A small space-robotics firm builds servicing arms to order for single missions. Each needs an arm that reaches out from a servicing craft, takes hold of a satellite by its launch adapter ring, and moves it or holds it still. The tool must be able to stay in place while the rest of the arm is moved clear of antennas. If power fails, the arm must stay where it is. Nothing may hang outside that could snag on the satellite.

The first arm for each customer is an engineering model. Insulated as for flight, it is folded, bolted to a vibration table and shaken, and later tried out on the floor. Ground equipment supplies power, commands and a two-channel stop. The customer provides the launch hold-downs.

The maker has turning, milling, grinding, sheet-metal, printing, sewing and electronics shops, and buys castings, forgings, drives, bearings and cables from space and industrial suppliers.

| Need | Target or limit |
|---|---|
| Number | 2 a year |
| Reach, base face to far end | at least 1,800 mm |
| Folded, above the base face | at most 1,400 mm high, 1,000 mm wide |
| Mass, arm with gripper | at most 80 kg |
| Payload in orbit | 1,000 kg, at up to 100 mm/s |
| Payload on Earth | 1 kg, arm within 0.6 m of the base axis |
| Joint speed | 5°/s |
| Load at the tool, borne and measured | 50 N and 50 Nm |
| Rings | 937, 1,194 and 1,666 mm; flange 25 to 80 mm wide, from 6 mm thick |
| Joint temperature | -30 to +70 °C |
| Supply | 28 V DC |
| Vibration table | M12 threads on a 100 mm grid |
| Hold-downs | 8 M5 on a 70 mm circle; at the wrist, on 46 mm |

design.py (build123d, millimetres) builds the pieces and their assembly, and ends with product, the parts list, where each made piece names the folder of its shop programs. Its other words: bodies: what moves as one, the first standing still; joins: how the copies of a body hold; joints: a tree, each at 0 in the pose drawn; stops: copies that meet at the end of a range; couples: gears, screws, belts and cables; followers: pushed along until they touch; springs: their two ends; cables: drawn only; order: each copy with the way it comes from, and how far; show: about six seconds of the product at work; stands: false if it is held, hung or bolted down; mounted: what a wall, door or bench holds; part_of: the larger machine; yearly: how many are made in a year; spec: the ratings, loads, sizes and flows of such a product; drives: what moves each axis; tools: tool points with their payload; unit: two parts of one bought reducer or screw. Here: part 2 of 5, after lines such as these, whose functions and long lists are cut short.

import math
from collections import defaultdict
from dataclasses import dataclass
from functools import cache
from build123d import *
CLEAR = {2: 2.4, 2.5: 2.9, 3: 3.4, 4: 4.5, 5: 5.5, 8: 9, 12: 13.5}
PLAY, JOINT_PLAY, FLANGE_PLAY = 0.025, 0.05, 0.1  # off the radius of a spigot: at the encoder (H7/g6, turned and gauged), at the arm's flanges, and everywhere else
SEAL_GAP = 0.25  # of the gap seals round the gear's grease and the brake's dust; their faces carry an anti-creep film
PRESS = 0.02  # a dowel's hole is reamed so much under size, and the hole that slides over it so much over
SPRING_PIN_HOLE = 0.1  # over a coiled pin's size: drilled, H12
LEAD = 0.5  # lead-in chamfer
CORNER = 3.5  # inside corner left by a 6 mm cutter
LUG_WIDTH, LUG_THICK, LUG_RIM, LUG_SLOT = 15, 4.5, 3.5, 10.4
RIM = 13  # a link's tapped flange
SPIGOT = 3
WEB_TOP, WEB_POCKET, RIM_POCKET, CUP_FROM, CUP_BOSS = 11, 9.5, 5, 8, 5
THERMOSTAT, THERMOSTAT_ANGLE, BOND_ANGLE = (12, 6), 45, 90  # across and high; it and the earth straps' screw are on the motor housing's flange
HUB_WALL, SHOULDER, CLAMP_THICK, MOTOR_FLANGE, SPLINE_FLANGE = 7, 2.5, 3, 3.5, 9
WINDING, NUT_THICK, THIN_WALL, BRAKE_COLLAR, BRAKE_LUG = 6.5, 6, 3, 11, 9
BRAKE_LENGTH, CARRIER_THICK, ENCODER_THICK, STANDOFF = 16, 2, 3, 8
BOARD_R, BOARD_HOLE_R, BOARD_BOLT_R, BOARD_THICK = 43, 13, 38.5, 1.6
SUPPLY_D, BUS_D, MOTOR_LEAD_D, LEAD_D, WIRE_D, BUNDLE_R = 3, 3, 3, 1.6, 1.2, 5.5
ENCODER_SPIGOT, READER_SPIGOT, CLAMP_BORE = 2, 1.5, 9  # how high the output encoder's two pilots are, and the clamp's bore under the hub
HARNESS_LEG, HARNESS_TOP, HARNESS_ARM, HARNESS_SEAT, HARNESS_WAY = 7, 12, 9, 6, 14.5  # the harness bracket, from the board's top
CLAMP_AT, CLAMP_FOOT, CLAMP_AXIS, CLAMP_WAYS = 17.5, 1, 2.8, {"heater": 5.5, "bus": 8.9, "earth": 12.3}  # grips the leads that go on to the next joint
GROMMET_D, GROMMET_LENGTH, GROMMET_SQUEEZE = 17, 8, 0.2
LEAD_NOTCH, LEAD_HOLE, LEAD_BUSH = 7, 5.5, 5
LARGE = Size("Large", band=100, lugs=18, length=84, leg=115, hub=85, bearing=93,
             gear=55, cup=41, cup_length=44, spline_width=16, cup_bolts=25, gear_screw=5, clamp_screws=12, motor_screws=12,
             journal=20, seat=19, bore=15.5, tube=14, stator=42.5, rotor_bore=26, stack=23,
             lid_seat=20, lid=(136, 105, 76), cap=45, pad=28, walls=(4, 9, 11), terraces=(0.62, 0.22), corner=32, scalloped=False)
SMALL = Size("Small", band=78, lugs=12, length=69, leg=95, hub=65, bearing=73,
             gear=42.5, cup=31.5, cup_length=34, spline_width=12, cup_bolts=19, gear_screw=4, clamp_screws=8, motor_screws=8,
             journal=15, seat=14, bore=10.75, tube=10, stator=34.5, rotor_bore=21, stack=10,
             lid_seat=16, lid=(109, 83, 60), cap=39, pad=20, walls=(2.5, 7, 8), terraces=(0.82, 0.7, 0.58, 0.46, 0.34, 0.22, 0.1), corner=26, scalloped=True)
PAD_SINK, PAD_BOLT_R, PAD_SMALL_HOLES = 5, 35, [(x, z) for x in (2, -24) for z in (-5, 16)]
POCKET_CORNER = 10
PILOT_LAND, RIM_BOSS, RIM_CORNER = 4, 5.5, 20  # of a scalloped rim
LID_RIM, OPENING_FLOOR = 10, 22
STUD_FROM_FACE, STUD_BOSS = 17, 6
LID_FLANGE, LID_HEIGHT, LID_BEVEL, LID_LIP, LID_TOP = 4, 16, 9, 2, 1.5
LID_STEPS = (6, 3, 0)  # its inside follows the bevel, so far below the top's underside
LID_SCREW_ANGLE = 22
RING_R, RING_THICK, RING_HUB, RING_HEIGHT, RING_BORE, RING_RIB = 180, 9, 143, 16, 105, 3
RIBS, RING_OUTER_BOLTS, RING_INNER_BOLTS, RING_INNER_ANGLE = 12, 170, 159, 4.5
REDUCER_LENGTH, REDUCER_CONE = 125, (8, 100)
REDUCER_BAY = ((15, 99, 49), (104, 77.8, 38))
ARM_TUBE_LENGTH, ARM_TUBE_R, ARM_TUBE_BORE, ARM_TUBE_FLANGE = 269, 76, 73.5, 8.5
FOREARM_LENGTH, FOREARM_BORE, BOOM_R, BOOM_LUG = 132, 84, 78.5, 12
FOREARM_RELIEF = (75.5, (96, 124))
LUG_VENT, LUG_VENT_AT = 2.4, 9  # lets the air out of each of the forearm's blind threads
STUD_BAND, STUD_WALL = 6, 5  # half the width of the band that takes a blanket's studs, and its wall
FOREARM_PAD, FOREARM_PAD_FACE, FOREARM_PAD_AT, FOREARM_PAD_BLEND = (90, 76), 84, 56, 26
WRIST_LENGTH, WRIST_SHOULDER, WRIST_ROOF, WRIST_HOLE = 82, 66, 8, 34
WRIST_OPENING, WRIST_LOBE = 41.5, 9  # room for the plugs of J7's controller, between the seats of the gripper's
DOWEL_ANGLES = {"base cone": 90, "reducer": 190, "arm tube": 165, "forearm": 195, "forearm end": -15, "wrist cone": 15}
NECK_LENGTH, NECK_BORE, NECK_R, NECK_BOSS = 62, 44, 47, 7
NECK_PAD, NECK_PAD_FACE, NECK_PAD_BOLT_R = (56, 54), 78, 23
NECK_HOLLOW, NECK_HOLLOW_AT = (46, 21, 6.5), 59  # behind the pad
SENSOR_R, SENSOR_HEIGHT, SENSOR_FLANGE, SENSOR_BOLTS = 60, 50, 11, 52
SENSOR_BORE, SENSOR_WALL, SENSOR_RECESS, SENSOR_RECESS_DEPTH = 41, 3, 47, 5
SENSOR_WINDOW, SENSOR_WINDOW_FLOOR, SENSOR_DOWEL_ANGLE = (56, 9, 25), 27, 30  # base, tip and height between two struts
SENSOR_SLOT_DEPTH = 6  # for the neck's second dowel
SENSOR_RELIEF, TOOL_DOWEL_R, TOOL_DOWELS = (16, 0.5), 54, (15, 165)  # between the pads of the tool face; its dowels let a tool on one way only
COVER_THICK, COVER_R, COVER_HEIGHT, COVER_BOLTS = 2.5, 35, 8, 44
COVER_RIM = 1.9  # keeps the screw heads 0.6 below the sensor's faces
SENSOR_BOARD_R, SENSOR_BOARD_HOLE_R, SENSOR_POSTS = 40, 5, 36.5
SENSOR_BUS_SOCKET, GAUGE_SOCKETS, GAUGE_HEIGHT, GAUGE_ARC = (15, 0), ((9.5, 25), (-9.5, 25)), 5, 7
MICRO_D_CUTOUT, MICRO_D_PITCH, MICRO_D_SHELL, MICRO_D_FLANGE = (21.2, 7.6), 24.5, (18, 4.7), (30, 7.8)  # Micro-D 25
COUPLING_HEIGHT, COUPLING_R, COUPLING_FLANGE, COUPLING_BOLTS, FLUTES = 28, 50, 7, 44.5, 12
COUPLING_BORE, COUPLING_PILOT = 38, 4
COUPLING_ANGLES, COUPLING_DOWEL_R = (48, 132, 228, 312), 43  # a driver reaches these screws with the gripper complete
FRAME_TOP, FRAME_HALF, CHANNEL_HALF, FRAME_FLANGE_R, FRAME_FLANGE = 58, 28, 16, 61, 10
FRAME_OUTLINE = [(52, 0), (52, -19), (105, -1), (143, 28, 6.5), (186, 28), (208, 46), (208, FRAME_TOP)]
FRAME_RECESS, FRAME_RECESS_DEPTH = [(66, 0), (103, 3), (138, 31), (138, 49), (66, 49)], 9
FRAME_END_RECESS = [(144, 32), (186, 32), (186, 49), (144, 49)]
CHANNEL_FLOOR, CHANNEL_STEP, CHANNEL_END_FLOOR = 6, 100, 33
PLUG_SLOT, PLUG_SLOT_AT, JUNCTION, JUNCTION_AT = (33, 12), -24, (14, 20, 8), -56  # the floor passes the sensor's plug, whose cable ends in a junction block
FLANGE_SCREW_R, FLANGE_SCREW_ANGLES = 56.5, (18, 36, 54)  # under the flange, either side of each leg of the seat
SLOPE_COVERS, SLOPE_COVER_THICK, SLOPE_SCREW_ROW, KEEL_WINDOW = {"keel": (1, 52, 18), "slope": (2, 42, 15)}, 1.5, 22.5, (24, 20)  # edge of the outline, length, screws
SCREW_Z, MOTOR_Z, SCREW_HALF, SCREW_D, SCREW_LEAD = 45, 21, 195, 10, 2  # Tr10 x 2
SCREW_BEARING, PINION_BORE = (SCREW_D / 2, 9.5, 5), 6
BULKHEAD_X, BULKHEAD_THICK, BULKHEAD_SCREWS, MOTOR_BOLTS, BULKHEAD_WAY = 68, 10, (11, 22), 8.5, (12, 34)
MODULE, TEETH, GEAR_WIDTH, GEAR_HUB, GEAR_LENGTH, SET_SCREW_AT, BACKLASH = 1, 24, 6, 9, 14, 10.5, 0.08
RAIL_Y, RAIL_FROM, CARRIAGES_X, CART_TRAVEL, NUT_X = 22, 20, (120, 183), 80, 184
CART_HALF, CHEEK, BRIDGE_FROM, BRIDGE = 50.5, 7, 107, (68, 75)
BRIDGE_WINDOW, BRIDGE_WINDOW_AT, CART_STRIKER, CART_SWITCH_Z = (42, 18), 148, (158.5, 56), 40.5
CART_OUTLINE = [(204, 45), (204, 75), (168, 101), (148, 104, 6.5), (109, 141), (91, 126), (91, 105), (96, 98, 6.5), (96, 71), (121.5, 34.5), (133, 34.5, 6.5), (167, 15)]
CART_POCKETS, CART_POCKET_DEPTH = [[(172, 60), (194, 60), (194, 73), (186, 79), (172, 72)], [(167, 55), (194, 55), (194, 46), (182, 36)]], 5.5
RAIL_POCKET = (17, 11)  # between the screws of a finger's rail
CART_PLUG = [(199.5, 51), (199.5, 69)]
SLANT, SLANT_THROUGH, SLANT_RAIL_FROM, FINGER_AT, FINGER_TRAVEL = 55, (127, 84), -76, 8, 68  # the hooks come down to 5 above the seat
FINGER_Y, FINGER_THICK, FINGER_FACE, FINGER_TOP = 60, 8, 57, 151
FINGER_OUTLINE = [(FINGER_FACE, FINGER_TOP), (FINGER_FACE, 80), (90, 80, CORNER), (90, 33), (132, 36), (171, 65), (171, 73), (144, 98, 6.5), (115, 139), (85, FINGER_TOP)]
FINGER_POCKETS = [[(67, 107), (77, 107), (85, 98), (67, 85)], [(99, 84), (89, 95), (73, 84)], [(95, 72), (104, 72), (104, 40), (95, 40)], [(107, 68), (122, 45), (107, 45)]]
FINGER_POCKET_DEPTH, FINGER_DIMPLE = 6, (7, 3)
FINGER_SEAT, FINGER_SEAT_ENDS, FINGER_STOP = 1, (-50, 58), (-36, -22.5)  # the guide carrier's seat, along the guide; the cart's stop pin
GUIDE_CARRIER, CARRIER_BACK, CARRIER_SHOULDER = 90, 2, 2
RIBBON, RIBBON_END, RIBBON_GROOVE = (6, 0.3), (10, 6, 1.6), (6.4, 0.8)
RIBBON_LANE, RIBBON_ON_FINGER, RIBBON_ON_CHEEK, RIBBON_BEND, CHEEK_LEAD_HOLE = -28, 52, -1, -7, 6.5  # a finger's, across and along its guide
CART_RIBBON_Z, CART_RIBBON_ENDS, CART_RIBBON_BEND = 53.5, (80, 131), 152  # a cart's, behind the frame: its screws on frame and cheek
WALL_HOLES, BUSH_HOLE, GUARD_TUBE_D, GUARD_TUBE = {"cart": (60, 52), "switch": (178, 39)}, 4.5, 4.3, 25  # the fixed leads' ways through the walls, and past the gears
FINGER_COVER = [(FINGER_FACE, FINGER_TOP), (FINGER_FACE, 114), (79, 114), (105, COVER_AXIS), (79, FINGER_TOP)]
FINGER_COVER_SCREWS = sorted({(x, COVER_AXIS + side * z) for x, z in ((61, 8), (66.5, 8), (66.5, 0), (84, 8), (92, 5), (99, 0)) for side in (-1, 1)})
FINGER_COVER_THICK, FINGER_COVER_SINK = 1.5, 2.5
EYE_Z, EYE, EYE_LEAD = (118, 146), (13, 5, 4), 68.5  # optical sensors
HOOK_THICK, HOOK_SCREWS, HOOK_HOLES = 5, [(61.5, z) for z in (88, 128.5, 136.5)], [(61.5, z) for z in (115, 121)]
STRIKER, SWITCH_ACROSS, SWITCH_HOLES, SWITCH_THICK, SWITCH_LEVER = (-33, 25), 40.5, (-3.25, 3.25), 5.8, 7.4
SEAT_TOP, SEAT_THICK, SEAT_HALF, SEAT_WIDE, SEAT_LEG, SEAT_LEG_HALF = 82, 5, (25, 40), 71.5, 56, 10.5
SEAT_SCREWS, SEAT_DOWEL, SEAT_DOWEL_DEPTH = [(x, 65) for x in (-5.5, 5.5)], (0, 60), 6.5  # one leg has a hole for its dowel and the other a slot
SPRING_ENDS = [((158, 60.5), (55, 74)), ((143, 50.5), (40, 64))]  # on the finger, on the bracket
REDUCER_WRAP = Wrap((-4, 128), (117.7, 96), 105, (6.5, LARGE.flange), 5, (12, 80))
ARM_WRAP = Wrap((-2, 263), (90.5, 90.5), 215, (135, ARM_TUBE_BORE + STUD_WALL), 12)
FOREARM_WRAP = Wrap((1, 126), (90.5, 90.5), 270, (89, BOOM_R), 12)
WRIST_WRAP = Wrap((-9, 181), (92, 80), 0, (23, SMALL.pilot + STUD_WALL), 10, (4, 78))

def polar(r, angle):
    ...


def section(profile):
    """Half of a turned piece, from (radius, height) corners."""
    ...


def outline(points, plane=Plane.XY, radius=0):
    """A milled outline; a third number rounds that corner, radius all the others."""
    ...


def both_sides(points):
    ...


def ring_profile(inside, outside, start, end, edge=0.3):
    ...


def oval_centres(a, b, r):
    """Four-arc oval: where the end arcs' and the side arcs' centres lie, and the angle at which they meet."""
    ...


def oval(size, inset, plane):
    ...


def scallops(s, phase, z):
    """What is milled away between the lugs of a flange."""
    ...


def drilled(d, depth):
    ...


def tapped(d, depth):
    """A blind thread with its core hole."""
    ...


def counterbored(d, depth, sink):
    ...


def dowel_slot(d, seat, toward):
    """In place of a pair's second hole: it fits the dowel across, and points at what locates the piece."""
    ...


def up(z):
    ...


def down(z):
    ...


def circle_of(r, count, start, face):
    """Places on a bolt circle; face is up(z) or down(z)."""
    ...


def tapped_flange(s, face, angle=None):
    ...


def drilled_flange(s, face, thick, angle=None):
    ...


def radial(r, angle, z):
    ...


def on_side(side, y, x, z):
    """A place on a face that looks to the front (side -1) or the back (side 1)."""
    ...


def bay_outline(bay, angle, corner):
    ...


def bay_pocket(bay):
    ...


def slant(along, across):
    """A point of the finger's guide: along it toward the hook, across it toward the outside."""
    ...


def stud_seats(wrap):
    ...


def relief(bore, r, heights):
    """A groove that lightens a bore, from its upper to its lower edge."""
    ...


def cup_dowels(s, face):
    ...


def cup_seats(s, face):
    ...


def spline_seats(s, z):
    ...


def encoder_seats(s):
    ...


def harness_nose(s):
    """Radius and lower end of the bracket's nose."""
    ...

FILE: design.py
def make_harness_bracket(s):
    """Bridges the controller on two of its standoffs. Its nose steadies the cable tube, its grommet grips the harness, and one arm takes the lead clamp"""
    (nose, end), hub = harness_nose(s), BOARD_HOLE_R + 0.5
    with BuildPart() as bracket:
        with BuildSketch() as bridge:
            Rectangle(2 * BOARD_BOLT_R + HARNESS_ARM, HARNESS_ARM)
            Circle(hub + LEAD)
            fillet(bridge.vertices(), CORNER)
        extrude(amount=HARNESS_TOP)
        with BuildSketch():  # room for the board's parts
            Circle(BOARD_BOLT_R - HARNESS_ARM / 2)
            Circle(hub, mode=Mode.SUBTRACT)
        extrude(amount=HARNESS_LEG, mode=Mode.SUBTRACT)
        revolve(section([(0, end), (nose, end, LEAD), (nose, 0), (0, 0)]), Axis.Z)
        with Locations(up(HARNESS_TOP)):
            drilled(HARNESS_WAY, HARNESS_TOP - end)
            drilled(GROMMET_D, GROMMET_LENGTH)
        with Locations(circle_of(BOARD_BOLT_R, 2, 0, up(HARNESS_TOP))):
            counterbored(3, HARNESS_TOP, HARNESS_TOP - HARNESS_SEAT)
        with Locations((CLAMP_AT, 0, HARNESS_TOP)):
            drilled(2.5, HARNESS_TOP - HARNESS_LEG)
    return bracket.part


def board_seats(z):
    return circle_of(BOARD_BOLT_R, 4, 45, up(z))


def make_board_carrier():
    with BuildPart() as carrier:
        with BuildSketch():
            Circle(BOARD_R)
            Circle(LARGE.seat + 3, mode=Mode.SUBTRACT)
        extrude(amount=CARRIER_THICK)
        with Locations(board_seats(CARRIER_THICK)):
            drilled(CLEAR[3], CARRIER_THICK)
    return carrier.part


def make_controller():
    with BuildPart() as board:
        with BuildSketch():
            Circle(BOARD_R)
            Circle(BOARD_HOLE_R, mode=Mode.SUBTRACT)
        extrude(amount=BOARD_THICK)
        with Locations(board_seats(BOARD_THICK)):
            drilled(3.2, BOARD_THICK)
    return board.part


# ---- bought parts of a joint

def make_bearing_ring(bore, outside, width, side):
    """The outer ring is drawn with its row of balls, which runs in the inner ring's track."""
    land, track, a, b = bore + 0.4 * (outside - bore), bore + 0.3 * (outside - bore), 0.3 * width, 0.7 * width
    lip = outside - (land - bore)
    inner = [(bore, 0, LEAD), (land, 0), (land, a), (track, a), (track, b), (land, b), (land, width), (bore, width, LEAD)]
    outer = [(lip, 0), (outside, 0, LEAD), (outside, width, LEAD), (lip, width), (lip, b - 0.03), (track + 0.03, b - 0.03), (track + 0.03, a + 0.03), (lip, a + 0.03)]
    with BuildPart() as ring:
        revolve(section(inner if side == "inner" else outer), Axis.Z)
    return ring.part


def flat_key(s, start, end):
    """Fills a hub's bore where the shaft has its flat."""
    with Locations((s.seat - 0.98, 0, start)):
        Box(2, 0.75 * s.seat, end - start, align=(Align.MIN, Align.CENTER, Align.MIN))


def make_flexspline(s):
    boss, top = s.cup_boss, CUP_FROM + CUP_BOSS
    with BuildPart() as cup:
        revolve(section([(s.tube + 1, CUP_FROM), (boss, CUP_FROM, LEAD), (boss, top - 0.8), (s.cup, top - 0.8, 0.4), (s.cup, s.gear_to - 0.5),
                         (s.cup - 0.8, s.gear_to - 0.5), (s.cup - 0.8, top), (s.tube + 1, top)]), Axis.Z)
        with Locations(cup_seats(s, up(top))):
            drilled(s.gear_screw, CUP_BOSS)
        with Locations(cup_dowels(s, up(top))):
            drilled(s.gear_screw + SPRING_PIN_HOLE, CUP_BOSS)
    return cup.part


def make_circular_spline(s):
    with BuildPart() as spline:
        revolve(section(ring_profile(s.cup + 0.1, s.gear, s.gear_from, s.gear_to, LEAD)), Axis.Z)
        with Locations(spline_seats(s, s.gear_from)):
            drilled(CLEAR[s.gear_screw], s.spline_width)
    return spline.part


def make_wave_generator(s):
    with BuildPart() as generator:
        revolve(section([(s.seat, s.gear_from, 0.3), (s.cup - 0.9, s.gear_from, 1), (s.cup - 0.9, s.gear_to - 1), (s.collar, s.gear_to - 1),
                         (s.collar, s.journal_from), (s.seat, s.journal_from, 0.3)]), Axis.Z)
        flat_key(s, s.gear_from + 1, s.gear_to - 1)
    return generator.part


def make_lock_nut(s):
    with BuildPart() as nut:
        revolve(section(ring_profile(s.thread, s.thread + 5.5, 0, NUT_THICK)), Axis.Z)
        with PolarLocations(s.thread + 5.5, 4):
            Box(4, 5, 2 * NUT_THICK, mode=Mode.SUBTRACT)
    return nut.part


def make_stator(s):
    start, end, bore = s.stack_from, s.stack_from + s.stack, s.rotor_bore + 4.5
    with BuildPart() as stator:
        revolve(section([(bore, start - WINDING, 1), (s.stator - 2, start - WINDING, 1), (s.stator - 2, start), (s.stator, start, LEAD), (s.stator, end),
                         (s.stator - 2, end), (s.stator - 2, end + WINDING, 1), (bore, end + WINDING, 1)]), Axis.Z)
    return stator.part


def make_rotor(s):
    with BuildPart() as rotor:
        revolve(section(ring_profile(s.rotor_bore, s.rotor_bore + 4, s.stack_from - 1, s.stack_from + s.stack + 1, LEAD)), Axis.Z)
    return rotor.part


def make_brake(s):
    """Closed on both sides of its disc by a gap seal on the disc's hub."""
    z, bore, disc = s.motor_to, s.seat + 4 + SEAL_GAP, s.stator - 3
    with BuildPart() as brake:
        revolve(section([(bore, z), (s.stator - 2, z), (s.stator - 2, z - 1.5), (s.stator, z - 1.5, LEAD), (s.stator, z), (s.motor, z), (s.motor, s.carrier_at, LEAD),
                         (bore, s.carrier_at), (bore, z + 6), (disc, z + 6), (disc, z + 3), (bore, z + 3)]), Axis.Z)
        with Locations(circle_of(s.brake_bolts, 4, 0, up(s.carrier_at))):
            counterbored(3, BRAKE_LENGTH, 3)
        with Locations(board_seats(s.carrier_at)):
            drilled(3, 7)
    return brake.part


def make_brake_disc(s):
    z, hub = s.motor_to, s.seat + 4
    with BuildPart() as disc:
        revolve(section([(s.seat, z + 1, 0.3), (hub, z + 1), (hub, z + 3.1), (s.stator - 4, z + 3.1), (s.stator - 4, z + 5.9), (hub, z + 5.9),
                         (hub, z + 10), (s.seat, z + 10)]), Axis.Z)
        flat_key(s, z + 1, z + 10)
    return disc.part


def make_output_encoder_ring(s):
    z, (inside, outside), pilot = s.bearing_to + CLAMP_THICK, s.track, s.hub - CLAMP_BORE - PLAY
    with BuildPart() as ring:
        revolve(section([(inside, z - ENCODER_SPIGOT), (pilot, z - ENCODER_SPIGOT, 0.3), (pilot, z), (s.hub, z), (s.hub, z + 2), (outside, z + 2), (outside, z + 5.5), (inside, z + 5.5, LEAD)]), Axis.Z)
        with Locations(circle_of(s.clamp_bolts, s.clamp_screws, 0, up(z + 2))):
            drilled(CLEAR[3], 2)
    return ring.part


def make_output_encoder(s):
    with BuildPart() as reader:
        revolve(section(ring_profile(*s.track, s.length - 12, s.length - MOTOR_FLANGE)), Axis.Z)
        with Locations(encoder_seats(s)):
            drilled(3, 12)
    return reader.part


def make_input_encoder(s):
    with BuildPart() as reader:
        revolve(section(ring_profile(s.seat + 3, BOARD_R, s.encoder_at, s.encoder_at + ENCODER_THICK)), Axis.Z)
        with Locations(board_seats(s.encoder_at + ENCODER_THICK)):
            drilled(CLEAR[3], ENCODER_THICK)
    return reader.part


def make_input_encoder_ring(s):
    z = s.encoder_at + ENCODER_THICK + 0.5
    with BuildPart() as ring:
        revolve(section(ring_profile(s.thread, 30, z, z + 3)), Axis.Z)
    return ring.part


def make_heater(s):
    with BuildPart() as foil:
        revolve(section([(s.waist, s.length + 2), (s.waist + 0.4, s.length + 2), (s.waist + 0.4, s.length + 15), (s.waist, s.length + 15)]), Axis.Z, 170)
    return foil.part


def make_thermostat():
    with BuildPart() as thermostat:
        revolve(section([(0, 0), (THERMOSTAT[0] / 2, 0), (THERMOSTAT[0] / 2, THERMOSTAT[1], 1), (0, THERMOSTAT[1])]), Axis.Z)
    return thermostat.part


def make_lead_clamp():
    """A steel clip with a silicone cushion, which squeezes each lead in a hole of its own."""
    first, *_, last = CLAMP_WAYS.values()
    with BuildPart() as clamp:
        with BuildSketch(Plane.XZ):
            with Locations(((first + last) / 2, CLAMP_AXIS)):
                SlotCenterToCenter(last - first, 2 * CLAMP_AXIS)
            with Locations((-3, 0)):
                Rectangle(first + 4, CLAMP_FOOT, align=Align.MIN)
            with Locations([(x, CLAMP_AXIS) for x in CLAMP_WAYS.values()]):
                Circle((BUS_D - GROMMET_SQUEEZE) / 2, mode=Mode.SUBTRACT)
        extrude(amount=HARNESS_ARM / 2, both=True)
        with Locations(up(CLAMP_FOOT)):
            drilled(CLEAR[2.5], CLAMP_FOOT)
    return clamp.part


def make_harness_bush(hole):
    """Keeps the harness off the edge of an output face; the cables slide and turn in it."""
    bore = BUNDLE_R + SUPPLY_D / 2
    with BuildPart() as bush:
        revolve(section([(bore, -1.5), (hole + 1.5, -1.5), (hole + 1.5, 0), (hole + 0.1, 0), (hole + 0.1, 2, 0.3), (bore, 2)]), Axis.Z)
    return bush.part


BUNDLE = [polar(BUNDLE_R, 36 * k) for k in range(10)]  # round the bus: eight supply pairs, the survival heaters' pair and the earth strap
HEATER_PLACE, EARTH_PLACE = BUNDLE[8:]


def make_harness_grommet():
    """Each cable is squeezed in a hole of its own."""
    with BuildPart() as grommet:
        with BuildSketch():
            Circle((GROMMET_D + GROMMET_SQUEEZE) / 2)
            with Locations([(0, 0)] + BUNDLE):
                Circle((SUPPLY_D - GROMMET_SQUEEZE) / 2, mode=Mode.SUBTRACT)
        extrude(amount=-GROMMET_LENGTH)
    return grommet.part


# ================================================================ elbows: leg A points down, leg B along x, the pad looks to the front

OUTWARD, ALONG = Vector(-1, 0, 1).normalized(), Vector(1, 0, 1).normalized()
SWAP_LEGS = Location((0, 0, 0), tuple(OUTWARD), 180)
MITRE = Plane((0, 0, 0), z_dir=ALONG)


def lid_plane(s):
    return Plane(OUTWARD * s.lid_seat, ALONG, OUTWARD)


def lid_screws(s):
    a, b, r = s.lid
    _, side, _ = oval_centres(a, b, r)
    y, x = polar(side + b - LID_RIM / 2, LID_SCREW_ANGLE)
    return [(i * (a - LID_RIM / 2), 0) for i in (-1, 1)] + [(i * x, j * (y - side)) for i in (-1, 1) for j in (-1, 1)]


def cavity_step(plane, radius, start, front, back, corner):
    """One step of an elbow's cavity: a circle cut short toward the lid and at both side walls."""
    with BuildSketch(plane) as sketch:
        Circle(radius)
        with Locations((start, -front)):
            Rectangle(3 * radius, front + back, align=Align.MIN, mode=Mode.INTERSECT)
        offset(amount=-corner)
        offset(amount=corner)
    return sketch.sketch


def cavity_steps(s):
    """For each step: where it starts toward the lid, and its ceiling."""
    radius = s.flange - s.walls[0]
    return [(-round(part * radius), round((s.lid_seat - s.walls[2]) * math.sqrt(2) - part * radius)) for part in (1, *s.terraces)]


def terrace(s, start, ceiling):
    return cavity_step(Plane.XY.offset(ceiling), s.pilot, start if start > -s.pilot else -s.pilot - 1, s.flange, s.flange, POCKET_CORNER)


def undercut(s, start, ceiling):
    side, radius = s.flange - PAD_SINK, s.flange - s.walls[0]
    return cavity_step(Plane.XY.offset(ceiling), radius, start if start > 1 - radius else -radius - 1, side - s.walls[1], side - max(s.walls[0], THIN_WALL), s.corner)


def rim_scallops(s):
    """Behind the pilot's land, a T-slot cutter leaves of the rim only a boss round each hole."""
    with BuildSketch(Plane.XY.offset(RIM - s.leg)) as sketch:
        Circle(s.flange - s.walls[0])
        Rectangle(2 * s.flange, 2 * (s.flange - PAD_SINK - THIN_WALL), mode=Mode.INTERSECT)
        with PolarLocations(s.bolts, s.lugs, s.half_pitch):
            Circle(RIM_BOSS, mode=Mode.SUBTRACT)
        offset(amount=-RIM_CORNER)
        offset(amount=RIM_CORNER)
    return sketch.sketch


def elbow_cavity(s):
    """What is milled out through the mouth of leg A"""
    with BuildPart() as cavity:
        for start, ceiling in cavity_steps(s):
            extrude(terrace(s, start, ceiling), -s.leg - ceiling)
            extrude(undercut(s, start, ceiling), RIM - s.leg - ceiling)
        if s.scalloped:
            extrude(rim_scallops(s), PILOT_LAND - RIM)
        revolve(section([(s.pilot - 1, -s.leg), (s.pilot + LEAD, -s.leg), (s.pilot - 1, 1 + LEAD - s.leg)]), Axis.Z)
    return cavity.part


def make_elbow(s):
    face, side = -s.leg, s.flange - PAD_SINK
    with BuildPart() as elbow:
        with BuildSketch(Plane.XZ):
            Polygon((0, face), (2 * s.leg, s.leg), (0, s.leg), align=None)
        extrude(amount=s.flange, both=True)
        for half, way in ((Keep.BOTTOM, (0, 0, 1)), (Keep.TOP, ALONG)):  # the back rises straight, the crook at 45 degrees
            with BuildSketch(Plane.XY.offset(face)):
                Circle(s.flange)
                split(bisect_by=Plane.YZ, keep=half)
            extrude(amount=2 * s.leg, dir=way)
        split(bisect_by=MITRE, keep=Keep.BOTTOM)
        split(bisect_by=lid_plane(s), keep=Keep.BOTTOM)
        for way in (1, -1):
            with BuildSketch(Plane.XZ.offset(way * side)) as flat:
                with Locations((0, face + RIM)):
                    Rectangle(4 * s.leg, 2 * s.leg, align=(Align.CENTER, Align.MIN))
                with Locations((0, face + RIM - 2)):
                    SlotCenterToCenter(2 * (STUD_FROM_FACE - RIM + 2), 2 * STUD_BOSS, rotation=90, mode=Mode.SUBTRACT)
                fillet([v for v in flat.vertices() if abs(v.X) < 10 and v.Y < face + RIM + 0.1], CORNER)
            extrude(amount=way * 2 * PAD_SINK, mode=Mode.SUBTRACT)
        tapped_flange(s, down(face))
        with Locations([on_side(way, s.flange, 0, face + STUD_FROM_FACE) for way in (1, -1)]):
            tapped(4, 6.2)
        mirror(about=MITRE)
        add(cavity := elbow_cavity(s), mode=Mode.SUBTRACT)
        mirror(cavity, MITRE, mode=Mode.SUBTRACT)
        extrude(oval(s.lid, LID_RIM, lid_plane(s)), -s.lid_seat - OPENING_FLOOR, mode=Mode.SUBTRACT)
        with Locations([Location(lid_plane(s)) * Pos(*p) for p in lid_screws(s)]):
            tapped(3, 7)
        with Locations([on_side(-1, side, s.pad, -s.pad) * p for p in circle_of(PAD_BOLT_R, 8, 22.5, up(0))]):
            drilled(5, 16)
        with Locations([on_side(-1, side, s.pad + x, z - s.pad) for x, z in PAD_SMALL_HOLES]):
            tapped(3, 4)
    return elbow.part


def make_lid(s):
    with BuildPart() as lid:
        extrude(oval(s.lid, 0, Plane.XY), LID_FLANGE)
        extrude(oval(s.lid, LID_RIM - 1, Plane.XY), LID_HEIGHT)
        chamfer(lid.edges().group_by(Axis.Z)[-1], LID_BEVEL)
        extrude(oval(s.lid, LID_RIM + 0.2, Plane.XY), -LID_LIP)
        for step in LID_STEPS:
            extrude(oval(s.lid, LID_RIM + LID_BEVEL - 0.5 - step, Plane.XY.offset(LID_HEIGHT - LID_TOP - step)), -LID_HEIGHT - LID_LIP, mode=Mode.SUBTRACT)
        with Locations([Pos(*p, LID_FLANGE) for p in lid_screws(s)]):
            drilled(CLEAR[3], LID_FLANGE)
    return lid.part


# ================================================================ booms: z runs from the joint before toward the hand

def reducer_profile():
    return [(LARGE.pilot, 0, LEAD), (LARGE.flange, 0, LEAD), (LARGE.flange, RIM), (SMALL.flange, REDUCER_LENGTH - RIM), (SMALL.flange, REDUCER_LENGTH, LEAD),
            (SMALL.pilot, REDUCER_LENGTH, LEAD), (SMALL.pilot, REDUCER_CONE[1]), (LARGE.pilot, REDUCER_CONE[0])]


def make_reducer():
    with BuildPart() as reducer:
        revolve(section(reducer_profile()), Axis.Z)
        bay = bay_pocket(REDUCER_BAY)
        with PolarLocations(0, RIBS):
            add(bay, mode=Mode.SUBTRACT)
        tapped_flange(LARGE, down(0), DOWEL_ANGLES["reducer"])
        tapped_flange(SMALL, up(REDUCER_LENGTH), DOWEL_ANGLES["arm tube"])
        with Locations(stud_seats(REDUCER_WRAP)):
            tapped(4, 9.5)
    return reducer.part


def arm_tube_profile():
    end = [(ARM_TUBE_BORE, -SPIGOT), (SMALL.spigot, -SPIGOT, LEAD), (SMALL.spigot, 0), (SMALL.flange, 0),
           (SMALL.flange, ARM_TUBE_FLANGE), (ARM_TUBE_R, ARM_TUBE_FLANGE)]
    z, r = ARM_WRAP.stud
    band = [(ARM_TUBE_R, z - STUD_BAND), (r, z - STUD_BAND), (r, z + STUD_BAND), (ARM_TUBE_R, z + STUD_BAND)]
    return end + band + [(p[0], ARM_TUBE_LENGTH - p[1], *p[2:]) for p in end[::-1]]


def make_arm_tube():
    with BuildPart() as tube:
        revolve(section(arm_tube_profile()), Axis.Z)
        for z in (0, ARM_TUBE_LENGTH - ARM_TUBE_FLANGE):
            extrude(scallops(SMALL, SMALL.half_pitch, z), ARM_TUBE_FLANGE, mode=Mode.SUBTRACT)
            drilled_flange(SMALL, down(z), ARM_TUBE_FLANGE, DOWEL_ANGLES["arm tube"])
        with Locations(stud_seats(ARM_WRAP)):
            drilled(4, STUD_WALL + 1)
    return tube.part


FOREARM_PAD_Z = (FOREARM_PAD_AT - FOREARM_PAD[1] / 2, FOREARM_PAD_AT + FOREARM_PAD[1] / 2)
FOREARM_PAD_HOLES = [on_side(-1, FOREARM_PAD_FACE, 0, FOREARM_PAD_AT) * p for p in circle_of(PAD_BOLT_R, 8, 22.5, up(0))]
NECK_PAD_HOLES = [on_side(-1, NECK_PAD_FACE, 0, NECK_PAD[1] / 2) * p for p in circle_of(NECK_PAD_BOLT_R, 8, 22.5, up(0))]


def forearm_profile():
    flange = FOREARM_LENGTH - LUG_THICK
    return [(SMALL.pilot, 0, LEAD), (SMALL.flange, 0), (SMALL.flange, BOOM_LUG), (SMALL.band, BOOM_LUG), (SMALL.band, FOREARM_PAD_Z[0]),
            (BOOM_R, FOREARM_PAD_Z[0]), (BOOM_R, FOREARM_PAD_Z[1]), (SMALL.band, FOREARM_PAD_Z[1]), (SMALL.band, flange), (SMALL.flange, flange),
            (SMALL.flange, FOREARM_LENGTH), (SMALL.spigot, FOREARM_LENGTH), (SMALL.spigot, FOREARM_LENGTH + SPIGOT, LEAD),
            (ARM_TUBE_BORE, FOREARM_LENGTH + SPIGOT), *relief(ARM_TUBE_BORE, *FOREARM_RELIEF), (ARM_TUBE_BORE, FOREARM_BORE), (SMALL.pilot, FOREARM_BORE)]


def forearm_pad_outline():
    with BuildSketch(Plane.XY.offset(FOREARM_PAD_Z[0])) as sketch:
        Rectangle(FOREARM_PAD[0], FOREARM_PAD_FACE, align=(Align.CENTER, Align.MAX))
        Circle(BOOM_R)
        fillet([v for v in sketch.vertices() if -FOREARM_PAD_FACE + 1 < v.Y < -1], FOREARM_PAD_BLEND)
    return sketch.sketch


def forearm_vents():
    return [radial(SMALL.flange, DOWEL_ANGLES["forearm"] + 360 * k / SMALL.lugs, LUG_VENT_AT) for k in range(1, SMALL.lugs)]


def make_forearm():
    with BuildPart() as forearm:
        extrude(forearm_pad_outline(), FOREARM_PAD[1])
        Cylinder(BOOM_R - 1, 2 * FOREARM_LENGTH, mode=Mode.SUBTRACT)
        revolve(section(forearm_profile()), Axis.Z)
        for z, thick in ((0, BOOM_LUG), (FOREARM_LENGTH - LUG_THICK, LUG_THICK)):
            extrude(scallops(SMALL, SMALL.half_pitch, z), thick, mode=Mode.SUBTRACT)
        tapped_flange(SMALL, down(0), DOWEL_ANGLES["forearm"])
        drilled_flange(SMALL, up(FOREARM_LENGTH), LUG_THICK, DOWEL_ANGLES["forearm end"])
        with Locations(forearm_vents()):
            drilled(LUG_VENT, SMALL.flange - SMALL.bolts)
        with Locations(FOREARM_PAD_HOLES):
            drilled(5, 22)
        with Locations(stud_seats(FOREARM_WRAP)):
            drilled(4, STUD_WALL + 1)
    return forearm.part


def wrist_cone_profile():
    roof, spigot, (z, r) = WRIST_LENGTH - WRIST_ROOF, NECK_BORE - FLANGE_PLAY, WRIST_WRAP.stud
    return [(SMALL.pilot, 0, LEAD), (SMALL.flange, 0), (SMALL.flange, BOOM_LUG), (r, BOOM_LUG), (r, z + STUD_BAND), (SMALL.band, z + STUD_BAND),
            (SMALL.band, WRIST_SHOULDER), (SENSOR_R, WRIST_LENGTH),
            (spigot, WRIST_LENGTH), (spigot, WRIST_LENGTH + 2, LEAD), (WRIST_HOLE, WRIST_LENGTH + 2), (WRIST_HOLE, roof), (SENSOR_R - 2, roof),
            (SENSOR_R - 2, WRIST_SHOULDER - 4), (SMALL.pilot, WRIST_SHOULDER - 4)]


def sensor_seats(face, start=0):
    return circle_of(SENSOR_BOLTS, 6, start, face)

def wrist_bays():
    with BuildSketch(Plane.XY.offset(WRIST_SHOULDER)) as bays:
        Circle(BOOM_R + 2)
        Circle(SENSOR_R + 1, mode=Mode.SUBTRACT)
        with PolarLocations(BOOM_R - 5, RIBS):
            Rectangle(30, RING_RIB, mode=Mode.SUBTRACT)
        fillet([v for v in bays.vertices() if math.hypot(v.X, v.Y) < SENSOR_R + 2], CORNER)
    return bays.sketch


def wrist_opening():
    with BuildSketch(Plane.XY.offset(WRIST_LENGTH + 2)) as opening:
        Circle(WRIST_OPENING)
        with PolarLocations(WRIST_OPENING, 4, 45):
            Rectangle(2 * (WRIST_OPENING - WRIST_HOLE + 1), WRIST_LOBE, mode=Mode.SUBTRACT)
        fillet([v for v in opening.vertices() if min(abs(v.X), abs(v.Y)) > 1 and math.hypot(v.X, v.Y) > WRIST_HOLE], CORNER)
    return opening.sketch


def make_wrist_cone():
    with BuildPart() as cone:
        revolve(section(wrist_cone_profile()), Axis.Z)
        extrude(wrist_bays(), WRIST_LENGTH, mode=Mode.SUBTRACT)
        extrude(scallops(SMALL, SMALL.half_pitch, 0), BOOM_LUG + LEAD, mode=Mode.SUBTRACT)
        extrude(wrist_opening(), -WRIST_ROOF - 2, mode=Mode.SUBTRACT)
        tapped_flange(SMALL, down(0), DOWEL_ANGLES["wrist cone"])
        with Locations(sensor_seats(up(WRIST_LENGTH))):
            drilled(CLEAR[5], WRIST_ROOF)
        with Locations(board_seats(WRIST_LENGTH + 2)):
            drilled(3, WRIST_ROOF + 2)
        with Locations(stud_seats(WRIST_WRAP)):
            drilled(4, STUD_WALL + 1)
    return cone.part


def sensor_dowels(face):
    return circle_of(SENSOR_BOLTS, 2, SENSOR_DOWEL_ANGLE, face)


def make_wrist_neck():
    with BuildPart() as neck:
        with BuildSketch() as wall:
            Circle(NECK_R)
            with Locations(sensor_seats(up(0))):
                Circle(NECK_BOSS)
            with Locations(sensor_dowels(up(0))):
                Circle(NECK_BOSS - 1.5)
            fillet([v for v in wall.vertices() if math.hypot(v.X, v.Y) < NECK_R + 0.1], 6.5)
        extrude(amount=NECK_LENGTH)
        with BuildSketch() as pad:
            add(wall.sketch)
            Rectangle(NECK_PAD[0], NECK_PAD_FACE, align=(Align.CENTER, Align.MAX))
            fillet([v for v in pad.vertices() if abs(abs(v.X) - NECK_PAD[0] / 2) < 0.01 and 1 - NECK_PAD_FACE < v.Y < 0], 6.5)
        extrude(amount=NECK_PAD[1])
        with BuildSketch():
            Circle(NECK_BORE)
            with Locations((0, -NECK_HOLLOW_AT)):
                RectangleRounded(*NECK_HOLLOW)
        extrude(amount=NECK_LENGTH, mode=Mode.SUBTRACT)
        with Locations(sensor_seats(down(0)) + sensor_seats(up(NECK_LENGTH))):
            tapped(5, 10.5)
        with Locations(sensor_dowels(up(NECK_LENGTH))):
            drilled(4 - PRESS, 8)
        with Locations(NECK_PAD_HOLES):
            tapped(5, 6)
    return neck.part


# ================================================================ force and torque sensor

def sensor_body_profile():
    end = [(SENSOR_BORE, SENSOR_RECESS_DEPTH), (SENSOR_RECESS, SENSOR_RECESS_DEPTH), (SENSOR_RECESS, 0, LEAD), (SENSOR_R, 0, LEAD),
           (SENSOR_R, SENSOR_FLANGE), (SENSOR_BORE + SENSOR_WALL, SENSOR_FLANGE)]
    return end + [(p[0], SENSOR_HEIGHT - p[1], *p[2:]) for p in end[::-1]]


def sensor_window(k):
    """Windows stand on their base and on their tip in turn, and leave six slanted struts."""
    base, tip, height = SENSOR_WINDOW
    widths = (base, tip) if k % 2 else (tip, base)
    return tuple(((SENSOR_HEIGHT + side * height) / 2, SENSOR_WINDOW_FLOOR, width) for side, width in zip((-1, 1), widths))


COVER_PLACES = [down(SENSOR_RECESS_DEPTH), up(SENSOR_HEIGHT - SENSOR_RECESS_DEPTH)]


def tool_dowels(r, z):
    return [Pos(*polar(r, angle), z) for angle in TOOL_DOWELS]


def sensor_reliefs():
    with BuildSketch(Plane.XY.offset(SENSOR_HEIGHT)) as reliefs:
        with PolarLocations(SENSOR_BOLTS, 6):
            Rectangle(20, SENSOR_RELIEF[0])
    return reliefs.sketch


def make_sensor_body():
    with BuildPart() as body:
        revolve(section(sensor_body_profile()), Axis.Z)
        for k in range(6):
            extrude(bay_outline(sensor_window(k), 60 * k, 3.2), 30, mode=Mode.SUBTRACT)
        with Locations(sensor_seats(up(SENSOR_FLANGE))):
            drilled(CLEAR[5], SENSOR_FLANGE)
        with Locations(sensor_seats(up(SENSOR_HEIGHT))):
            drilled(9, SENSOR_FLANGE)  # the lower screws and their driver pass through
        with Locations(sensor_seats(up(SENSOR_HEIGHT), 30)):
            drilled(5, SENSOR_FLANGE)
        hole, slot = sensor_dowels(down(0))
        with Locations(hole):
            drilled(4 + PRESS, SENSOR_FLANGE)
        extrude(dowel_slot(4, slot, hole), SENSOR_SLOT_DEPTH, mode=Mode.SUBTRACT)
        with Locations(tool_dowels(TOOL_DOWEL_R, SENSOR_HEIGHT)):
            drilled(4 - PRESS, 8)
        extrude(sensor_reliefs(), -SENSOR_RELIEF[1], mode=Mode.SUBTRACT)
        with Locations([place * p for place in COVER_PLACES for p in circle_of(COVER_BOLTS, 4, 45, up(0))]):
            tapped(2.5, 4.7)
    return body.part


def sensor_cover_profile():
    return [(0, COVER_HEIGHT - COVER_THICK), (COVER_R - 3, COVER_HEIGHT - COVER_THICK), (COVER_R - 3, 0), (SENSOR_RECESS - FLANGE_PLAY, 0, LEAD),
            (SENSOR_RECESS - FLANGE_PLAY, COVER_RIM), (SENSOR_BORE, COVER_RIM), (SENSOR_BORE, COVER_THICK), (COVER_R - FLANGE_PLAY, COVER_THICK),
            (COVER_R - FLANGE_PLAY, COVER_HEIGHT, 1), (0, COVER_HEIGHT)]


def sensor_posts(face):
    return circle_of(SENSOR_POSTS, 3, 0, face)


def micro_d_cutout():
    with BuildSketch() as cutout:
        RectangleRounded(*MICRO_D_CUTOUT, 1.1)
    return cutout.sketch


def make_sensor_cover():
    with BuildPart() as cover:
        revolve(section(sensor_cover_profile()), Axis.Z)
        extrude(micro_d_cutout(), COVER_HEIGHT, mode=Mode.SUBTRACT)
        with Locations(circle_of(MICRO_D_PITCH / 2, 2, 0, up(COVER_HEIGHT))):
            drilled(2, COVER_THICK)
        with Locations(circle_of(COVER_BOLTS, 4, 45, up(COVER_RIM))):
            drilled(CLEAR[2.5], COVER_RIM)
        with Locations(sensor_posts(down(0))):
            drilled(2.5, COVER_THICK)
    return cover.part


def make_sensor_board():
    with BuildPart() as board:
        with BuildSketch():
            Circle(SENSOR_BOARD_R)
            Circle(SENSOR_BOARD_HOLE_R, mode=Mode.SUBTRACT)  # way for the gripper's wires
        extrude(amount=BOARD_THICK)
        with Locations(sensor_posts(up(BOARD_THICK))):
            drilled(2.7, BOARD_THICK)
    return board.part


def make_strain_gauge():
    """Lies on the outside of a strut"""
    r, z = SENSOR_BORE + SENSOR_WALL, (SENSOR_HEIGHT - GAUGE_HEIGHT) / 2
    with BuildPart() as gauge:
        revolve(section([(r, z), (r + 0.4, z), (r + 0.4, z + GAUGE_HEIGHT), (r, z + GAUGE_HEIGHT)]), Axis.Z, GAUGE_ARC)
    return gauge.part


# ================================================================ gripper

def coupling_profile():
    return [(COVER_R, 0, LEAD), (SENSOR_R - 1, 0, LEAD), (SENSOR_R - 1, COUPLING_FLANGE), (COUPLING_R, COUPLING_FLANGE),
            (COUPLING_R, COUPLING_HEIGHT, LEAD), (COUPLING_BORE, COUPLING_HEIGHT, LEAD), (COUPLING_BORE, COUPLING_PILOT), (COVER_R, COUPLING_PILOT)]


def coupling_seats(z):
    return [Pos(*polar(COUPLING_BOLTS, angle), z) for angle in COUPLING_ANGLES]


def coupling_flutes():
    with BuildSketch(Plane.XY.offset(COUPLING_FLANGE)) as flutes:
        with PolarLocations(SENSOR_BOLTS + 2, FLUTES):
            Circle(8.5)
    return flutes.sketch


def make_tool_coupling():
    with BuildPart() as coupling:
        revolve(section(coupling_profile()), Axis.Z)
        extrude(coupling_flutes(), COUPLING_HEIGHT, mode=Mode.SUBTRACT)
        with Locations(sensor_seats(up(COUPLING_FLANGE), 30)):
            drilled(CLEAR[5], COUPLING_FLANGE)
        with Locations(coupling_seats(COUPLING_HEIGHT)):
            tapped(5, 11.5)
        hole, slot = tool_dowels(TOOL_DOWEL_R, COUPLING_FLANGE)
        with Locations(hole):
            drilled(4 + PRESS, COUPLING_FLANGE)
        extrude(dowel_slot(4, slot, hole), -COUPLING_FLANGE, mode=Mode.SUBTRACT)
        with Locations(tool_dowels(COUPLING_DOWEL_R, COUPLING_HEIGHT)):
            drilled(4 - PRESS, 8)
    return coupling.part


RAIL, RAIL_HOLES = (183, 9, 6.5), [10 + 20 * k for k in range(9)]  # MGN9
CARRIAGE_LENGTH, CARRIAGE_HOLES = 40, [(x, y) for x in (-8, 8) for y in (-7.5, 7.5)]  # MGN9H
# Crossed roller guide, size 3, high-load type: a centre rail on the cart between two side rails on the finger, 36 wide and 8.5 high in all.
# Each of its two cages has 13 rollers at a pitch of 5, which bear over 2.2 of their length: 1.9 kN a roller at 4,000 MPa, and 200 Nm in the finger's plane.
ROLLER, ROLLER_ROW = 4, 9
SLANT_RAIL, SLANT_RAIL_HOLES, SLANT_TRACK = (125, 16.6, 7), [12.5 + 25 * k for k in range(5)], 4.25
SIDE_RAIL, SIDE_RAIL_HOLES, SIDE_RAIL_ROW, SLANT_GUIDE_SIZE = (100, 8.3, 8), [25 * k - 37.5 for k in range(4)], 14.5, (36, 8.5)
PIN, PIN_OUT, SHORT_PIN_IN = 3, 9, 6
CART_STOPS = [CARRIAGES_X[1] + (CARRIAGE_LENGTH + PIN) / 2, CARRIAGES_X[0] - CART_TRAVEL - (CARRIAGE_LENGTH + PIN) / 2]
FINGER_STOPS = [slant(FINGER_STOP[0] + along, FINGER_STOP[1]) for along in (-PIN, FINGER_TRAVEL + PIN)]  # on the finger, either side of the cart's pin
CART_SWITCH = Pos(CART_STRIKER[0] + PIN / 2 + SWITCH_LEVER, CART_SWITCH_Z) * Rot(0, 0, 90)
FINGER_SWITCH = Pos(*slant(STRIKER[0] + PIN / 2 + SWITCH_LEVER, SWITCH_ACROSS)) * Rot(0, 0, 270 - SLANT)
HALVES, FRONTS = (Rot(0, 0, 0), Rot(0, 0, 180)), (-1, 1)  # the right and the left half, and which side of each is the front
DOWN_SLANT = (math.cos(math.radians(SLANT)), 0, -math.sin(math.radians(SLANT)))


def switch_holes(place):
    return [tuple((place * Pos(x, 1.5)).position)[:2] for x in SWITCH_HOLES]


def frame_openings():
    with BuildSketch(Plane.XY.offset(CHANNEL_END_FLOOR)) as openings:
        with Locations([(side * (CHANNEL_STEP + 38), 0) for side in (-1, 1)]):
            RectangleRounded(66, 2 * CHANNEL_HALF, 6.5)
    return openings.sketch


def keel_pockets():
    with BuildSketch(Plane.XY.offset(CHANNEL_FLOOR - THIN_WALL)) as pockets:
        with Locations([(side * (CHANNEL_STEP - 21), 0) for side in (-1, 1)]):
            RectangleRounded(46, 2 * CHANNEL_HALF + 2, 6.5)
    return pockets.sketch


def plug_slot():
    with BuildSketch(Plane.XY.offset(CHANNEL_FLOOR)) as slot:
        with Locations((PLUG_SLOT_AT, 0)):
            SlotOverall(*PLUG_SLOT)
    return slot.sketch


def flange_screws():
    return [half * Pos(*polar(FLANGE_SCREW_R, 90 + side * angle)) * down(0) for half in HALVES for side in (-1, 1) for angle in FLANGE_SCREW_ANGLES]


def slope(cover):
    """The middle of a slanted face under the frame's right arm."""
    edge = SLOPE_COVERS[cover][0]
    (x0, z0), (x1, z1) = (corner[:2] for corner in FRAME_OUTLINE[edge:edge + 2])
    return Location(Plane(((x0 + x1) / 2, 0, (z0 + z1) / 2), (x1 - x0, 0, z1 - z0), (z1 - z0, 0, x0 - x1)))


def slope_screws(cover, z=0):
    return [Pos(way * SLOPE_COVERS[cover][2], side * SLOPE_SCREW_ROW, z) for way in (-1, 1) for side in (-1, 1)]


def make_slope_cover(kind, window=False):
    with BuildPart() as cover:
        with BuildSketch():
            RectangleRounded(SLOPE_COVERS[kind][1], 2 * FRAME_HALF - 2, 2)
            if window:
                RectangleRounded(*KEEL_WINDOW, 2, mode=Mode.SUBTRACT)
        extrude(amount=SLOPE_COVER_THICK)
        with Locations(slope_screws(kind, SLOPE_COVER_THICK)):
            drilled(CLEAR[2], SLOPE_COVER_THICK)
    return cover.part


def make_gripper_frame():
    with BuildPart() as frame:
        extrude(outline(both_sides(FRAME_OUTLINE), Plane.XZ), FRAME_HALF, both=True)
        for side in (1, -1):
            for way in (1, -1):
                extrude(outline([(way * x, z) for x, z in FRAME_RECESS], Plane.XZ.offset(side * FRAME_HALF), 6.5), -side * FRAME_RECESS_DEPTH, mode=Mode.SUBTRACT)
            extrude(outline([(side * x, z) for x, z in FRAME_END_RECESS], Plane.XZ.offset(-FRAME_HALF), 6.5), FRAME_RECESS_DEPTH, mode=Mode.SUBTRACT)
            with BuildSketch(Plane.XZ.offset(side * FRAME_HALF)):
                with Locations((0, 31.5)):
                    RectangleRounded(76, 35, 6.5)
            extrude(amount=-side * FRAME_RECESS_DEPTH, mode=Mode.SUBTRACT)
        with BuildSketch() as flange:
            Circle(FRAME_FLANGE_R)
            Rectangle(2 * SEAT_LEG_HALF + 7, 2 * SEAT_WIDE)
            Rectangle(2 * CHANNEL_STEP, 2 * FRAME_HALF)
            fillet([v for v in flange.vertices() if abs(math.hypot(v.X, v.Y) - FRAME_FLANGE_R) < 0.1], 6.5)
            Rectangle(2 * FRAME_RECESS[0][0], 4 * SEAT_WIDE, mode=Mode.INTERSECT)
        extrude(amount=FRAME_FLANGE)
        with BuildSketch(Plane.XY.offset(CHANNEL_FLOOR)):
            RectangleRounded(2 * CHANNEL_STEP, 2 * CHANNEL_HALF, 6.5)
        extrude(amount=FRAME_TOP, mode=Mode.SUBTRACT)
        with BuildSketch(Plane.XY.offset(CHANNEL_END_FLOOR)):
            Rectangle(5 * CHANNEL_STEP, 2 * CHANNEL_HALF)
        extrude(amount=FRAME_TOP, mode=Mode.SUBTRACT)
        extrude(frame_openings(), -FRAME_TOP, mode=Mode.SUBTRACT)
        extrude(keel_pockets(), -FRAME_TOP, mode=Mode.SUBTRACT)
        with Locations(coupling_seats(FRAME_FLANGE)):
            drilled(CLEAR[5], FRAME_FLANGE)
        with Locations(flange_screws()):
            tapped(3, 7)
        hole, slot = tool_dowels(COUPLING_DOWEL_R, CHANNEL_FLOOR)
        with Locations(hole):
            drilled(4 + PRESS, CHANNEL_FLOOR)
        extrude(dowel_slot(4, slot, hole) + plug_slot(), -CHANNEL_FLOOR, mode=Mode.SUBTRACT)
        for half, front in zip(HALVES, FRONTS):
            with Locations([half * slope("keel") * seat for seat in slope_screws("keel")]):
                tapped(2, 4.2)
            with Locations([half * slope("slope") * seat for seat in slope_screws("slope")]):
                drilled(2, 6)
            with Locations(half * on_side(-front, FRAME_HALF, *WALL_HOLES["cart"]), half * on_side(front, FRAME_HALF, *WALL_HOLES["switch"])):
                drilled(BUSH_HOLE, FRAME_HALF - CHANNEL_HALF)
            with Locations(half * on_side(-front, FRAME_HALF, CART_RIBBON_ENDS[0], CART_RIBBON_Z)):
                tapped(2.5, 5.5)
            with Locations([half * Pos(x, y) * down(0) for x, y in SEAT_SCREWS]):
                drilled(CLEAR[3], FRAME_FLANGE)
            with Locations(half * Pos(*SEAT_DOWEL, FRAME_FLANGE)):
                drilled(PIN - PRESS, FRAME_FLANGE)
            with Locations([half * Pos(RAIL_FROM + x, side * RAIL_Y, FRAME_TOP) for x in RAIL_HOLES for side in (-1, 1)]):
                tapped(3, 6)
            with Locations([half * Pos(x, -RAIL_Y, FRAME_TOP) for x in CART_STOPS]):
                drilled(PIN - PRESS, 7.1)
            with Locations([half * on_side(side, FRAME_HALF, BULKHEAD_X + BULKHEAD_THICK / 2, z) for z in BULKHEAD_SCREWS for side in (-1, 1)]):
                drilled(CLEAR[4], FRAME_HALF - CHANNEL_HALF)
            with Locations([half * on_side(front, FRAME_HALF, *p) for p in switch_holes(CART_SWITCH)]):
                tapped(2, 5)
    return frame.part


BULKHEAD_SEATS = [Pos(side * CHANNEL_HALF, z, BULKHEAD_THICK / 2) * Rot(0, side * 90, 0) for z in BULKHEAD_SCREWS for side in (-1, 1)]


def make_bulkhead():
    """Carries a bearing of the screw; the one on the right carries the motor too. Its z runs along the screw."""
    with BuildPart() as bulkhead:
        with BuildSketch():
            with Locations((0, CHANNEL_FLOOR)):
                Rectangle(2 * CHANNEL_HALF - 0.1, FRAME_TOP - 1 - CHANNEL_FLOOR, align=(Align.CENTER, Align.MIN))
        extrude(amount=BULKHEAD_THICK)
        with Locations((0, SCREW_Z, BULKHEAD_THICK)):
            drilled(2 * SCREW_BEARING[1], SCREW_BEARING[2])  # bearing 71800
            drilled(17, BULKHEAD_THICK)
        with Locations((0, MOTOR_Z, BULKHEAD_THICK)):
            drilled(10, BULKHEAD_THICK)
        with Locations([(side * BULKHEAD_WAY[0], BULKHEAD_WAY[1], BULKHEAD_THICK) for side in (-1, 1)]):
            drilled(BUSH_HOLE, BULKHEAD_THICK)  # the front one takes the guard tube
        with Locations([(0, MOTOR_Z + side * MOTOR_BOLTS, BULKHEAD_THICK) for side in (-1, 1)]):
            drilled(CLEAR[2], BULKHEAD_THICK)
            drilled(4.4, 4)
        with Locations(BULKHEAD_SEATS):
            tapped(4, 8.1)
    return bulkhead.part


def gear_profile(bore):
    tip = MODULE * (TEETH / 2 + 1)
    return [(bore / 2, 0, 0.3), (6.3, 0), (6.3, 1), (tip, 1), (tip, 1 + GEAR_WIDTH), (GEAR_HUB, 1 + GEAR_WIDTH), (GEAR_HUB, GEAR_LENGTH, LEAD), (bore / 2, GEAR_LENGTH, 0.3)]


def tooth_gaps():
    pitch = MODULE * TEETH / 2
    base, root = pitch * math.cos(math.radians(20)), pitch - 1.25 * MODULE
    involute = lambda r: math.degrees(math.tan(a := math.acos(base / r)) - a)
    half = lambda r: 90 / TEETH + math.degrees(BACKLASH / 2 / pitch) + involute(r) - involute(pitch)
    radii = [base + k * (pitch + MODULE + 0.3 - base) / 5 for k in range(6)]
    with BuildSketch() as gap:
        with BuildLine():
            flanks = [Spline([polar(r, side * half(r)) for r in radii]) for side in (1, -1)]
            Polyline(flanks[0] @ 0, polar(root, half(base)), polar(root, -half(base)), flanks[1] @ 0)
            Line(flanks[0] @ 1, flanks[1] @ 1)
        make_face()
    return [Pos(0, 0, 1) * Rot(0, 0, (k + 0.5) * 360 / TEETH) * gap.face() for k in range(TEETH)]


def make_gear(bore):
    with BuildPart() as gear:
        revolve(section(gear_profile(bore)), Axis.Z)
        extrude(tooth_gaps(), GEAR_WIDTH, dir=(0, 0, 1), mode=Mode.SUBTRACT)
        with Locations(radial(GEAR_HUB, 0, SET_SCREW_AT)):
            if bore == SCREW_D:
                drilled(PIN - PRESS, 2 * GEAR_HUB)  # the cross pin takes the screw's thrust too
            else:
                drilled(3, GEAR_HUB)
    return gear.part


CART_SCREWS = [(at + x, side * RAIL_Y + y) for at in CARRIAGES_X for side in (-1, 1) for x, y in CARRIAGE_HOLES]
NUT_SCREWS = (-5.5, 5.5)


def bridge_window():
    with BuildSketch(Plane.XY.offset(BRIDGE[0])) as window:
        with Locations((BRIDGE_WINDOW_AT, 0)):
            RectangleRounded(*BRIDGE_WINDOW, 6.5)
    return window.sketch


def ribbon_groove(start, end, plane=Plane.XY):
    """The lane of a finger's ribbon, from and to a place along the guide."""
    with BuildSketch(plane) as groove:
        with Locations(slant((start + end) / 2, RIBBON_LANE)):
            SlotOverall(end - start, RIBBON_GROOVE[0], rotation=-SLANT)
    return groove.sketch


def cheek_groove(side):
    return ribbon_groove(FINGER_SEAT_ENDS[0], CHEEK_LEAD_HOLE + RIBBON_GROOVE[0] / 2, Plane.XZ.offset(-side * CART_HALF))


def make_cart():
    inside = 2 * (CART_HALF - CHEEK)
    with BuildPart() as cart:
        extrude(outline(CART_OUTLINE, Plane.XZ), CART_HALF, both=True)
        with BuildSketch(Plane.XZ):
            Rectangle(500, 500)
            with Locations((BRIDGE_FROM, BRIDGE[0])):
                Rectangle(100, BRIDGE[1] - BRIDGE[0], align=Align.MIN, mode=Mode.SUBTRACT)
        extrude(amount=inside / 2, both=True, mode=Mode.SUBTRACT)
        extrude(bridge_window(), BRIDGE[1] - BRIDGE[0], mode=Mode.SUBTRACT)
        with Locations([(*p, BRIDGE[1]) for p in CART_SCREWS]):
            drilled(CLEAR[3], BRIDGE[1] - BRIDGE[0])
        with Locations([(NUT_X + x, 0, BRIDGE[1]) for x in NUT_SCREWS]):
            drilled(CLEAR[4], BRIDGE[1] - BRIDGE[0])
        for side in (-1, 1):
            for pocket in CART_POCKETS:
                extrude(outline(pocket, Plane.XZ.offset(-side * CART_HALF), CORNER), side * CART_POCKET_DEPTH, mode=Mode.SUBTRACT)
            extrude(cheek_groove(side), side * RIBBON_GROOVE[1], mode=Mode.SUBTRACT)
            with Locations([on_side(side, CART_HALF, *p) for p in (slant(RIBBON_ON_CHEEK, RIBBON_LANE), (CART_RIBBON_ENDS[1], CART_RIBBON_Z))]):
                drilled(2.5, CHEEK)
            with Locations(on_side(side, CART_HALF, *slant(CHEEK_LEAD_HOLE, RIBBON_LANE))):
                drilled(LEAD_HOLE, CHEEK)
            with BuildSketch(Plane.XZ.offset(-side * CART_HALF)):
                with Locations([slant(SLANT_RAIL_FROM + (a + b) / 2, 0) for a, b in zip(SLANT_RAIL_HOLES, SLANT_RAIL_HOLES[1:])]):
                    RectangleRounded(*RAIL_POCKET, CORNER, rotation=-SLANT)
            extrude(amount=side * CART_POCKET_DEPTH, mode=Mode.SUBTRACT)
            with Locations([on_side(side, CART_HALF, *slant(SLANT_RAIL_FROM + x, 0)) for x in SLANT_RAIL_HOLES]):
                tapped(3, CHEEK)
            with Locations([on_side(side, CART_HALF, *p) for p in (slant(*FINGER_STOP), CART_STRIKER)]):
                drilled(PIN - PRESS, CHEEK)
            with Locations([on_side(side, CART_HALF, *p) for p in switch_holes(FINGER_SWITCH)]):
                tapped(2, 5)
            with Locations([on_side(side, CART_HALF, *p) for p in CART_PLUG]):
                tapped(2.5, 5.5)
    return cart.part


FINGER_SCREWS = [slant(FINGER_AT + along, side * SIDE_RAIL_ROW) for along in SIDE_RAIL_HOLES for side in (-1, 1)]
FINGER_DIMPLES = [slant(FINGER_AT + (a + b) / 2, side * SIDE_RAIL_ROW) for a, b in zip(SIDE_RAIL_HOLES, SIDE_RAIL_HOLES[1:]) for side in (-1, 1)]
FINGER_PINS = FINGER_STOPS + [slant(*STRIKER)]


def carrier_seat():
    """Open to the finger's outer edges; the carrier's shoulder lies against its long wall."""
    (start, end), wall = FINGER_SEAT_ENDS, -SLANT_GUIDE_SIZE[0] / 2 - CARRIER_SHOULDER - JOINT_PLAY
    return outline([slant(start, wall), (*slant(end, wall), 4.2), slant(end, SWITCH_ACROSS), slant(start, SWITCH_ACROSS)])


def finger_groove():
    return ribbon_groove(RIBBON_BEND - 7, RIBBON_ON_FINGER + RIBBON_END[0] / 2 + 0.2)


def make_finger():
    """The front right and the back left finger; z runs outward from its inner face."""
    top = Plane.XY.offset(FINGER_THICK)
    with BuildPart() as finger:
        extrude(outline(FINGER_OUTLINE), FINGER_THICK)
        for pocket in FINGER_POCKETS:
            extrude(outline(pocket, top, 1.6), -FINGER_POCKET_DEPTH, mode=Mode.SUBTRACT)
        open_edge = [(FINGER_FACE - 1, FINGER_TOP + 1), (FINGER_FACE - 1, FINGER_COVER[1][1]), (*FINGER_COVER[2], 1.6), (*FINGER_COVER[3], 1.6),
                     FINGER_COVER[4], (FINGER_COVER[4][0], FINGER_TOP + 1)]
        extrude(outline(open_edge, top), -FINGER_COVER_SINK, mode=Mode.SUBTRACT)
        with BuildSketch(top):
            with Locations([(FINGER_FACE, z) for z in EYE_Z]):
                RectangleRounded(2 * EYE[0] + 3.2, EYE[1] + 0.2, 1.6)
        extrude(amount=-FINGER_COVER_SINK - EYE[2], mode=Mode.SUBTRACT)
        extrude(carrier_seat(), FINGER_SEAT, mode=Mode.SUBTRACT)
        extrude(finger_groove(), RIBBON_GROOVE[1], mode=Mode.SUBTRACT)
        with Locations(Pos(*slant(RIBBON_ON_FINGER, RIBBON_LANE)) * down(RIBBON_GROOVE[1])):
            tapped(2.5, 5.1)
        with Locations([(*p, FINGER_THICK) for p in FINGER_SCREWS]):
            counterbored(4, FINGER_THICK, 4)
        with Locations([(*p, FINGER_THICK) for p in FINGER_DIMPLES]):
            drilled(*FINGER_DIMPLE)
        with Locations([(*ends[0], FINGER_THICK) for ends in SPRING_ENDS]):
            drilled(3, FINGER_THICK)
        with Locations([Pos(*p) * down(0) for p in HOOK_SCREWS]):
            tapped(3, 6)
        with Locations([Pos(*p) * down(0) for p in FINGER_PINS]):
            drilled(PIN - PRESS, SHORT_PIN_IN + 0.3)
        with Locations([(*p, FINGER_THICK) for p in FINGER_COVER_SCREWS]):
            drilled(2, FINGER_THICK)
        with Locations([(EYE_LEAD, z, FINGER_THICK) for z in EYE_Z]):
            drilled(2.2, FINGER_THICK)
    return finger.part


def make_finger_mirrored():
    with BuildPart() as finger:
        add(mirror(make_finger(), Plane.XY, mode=Mode.PRIVATE))
    return finger.part
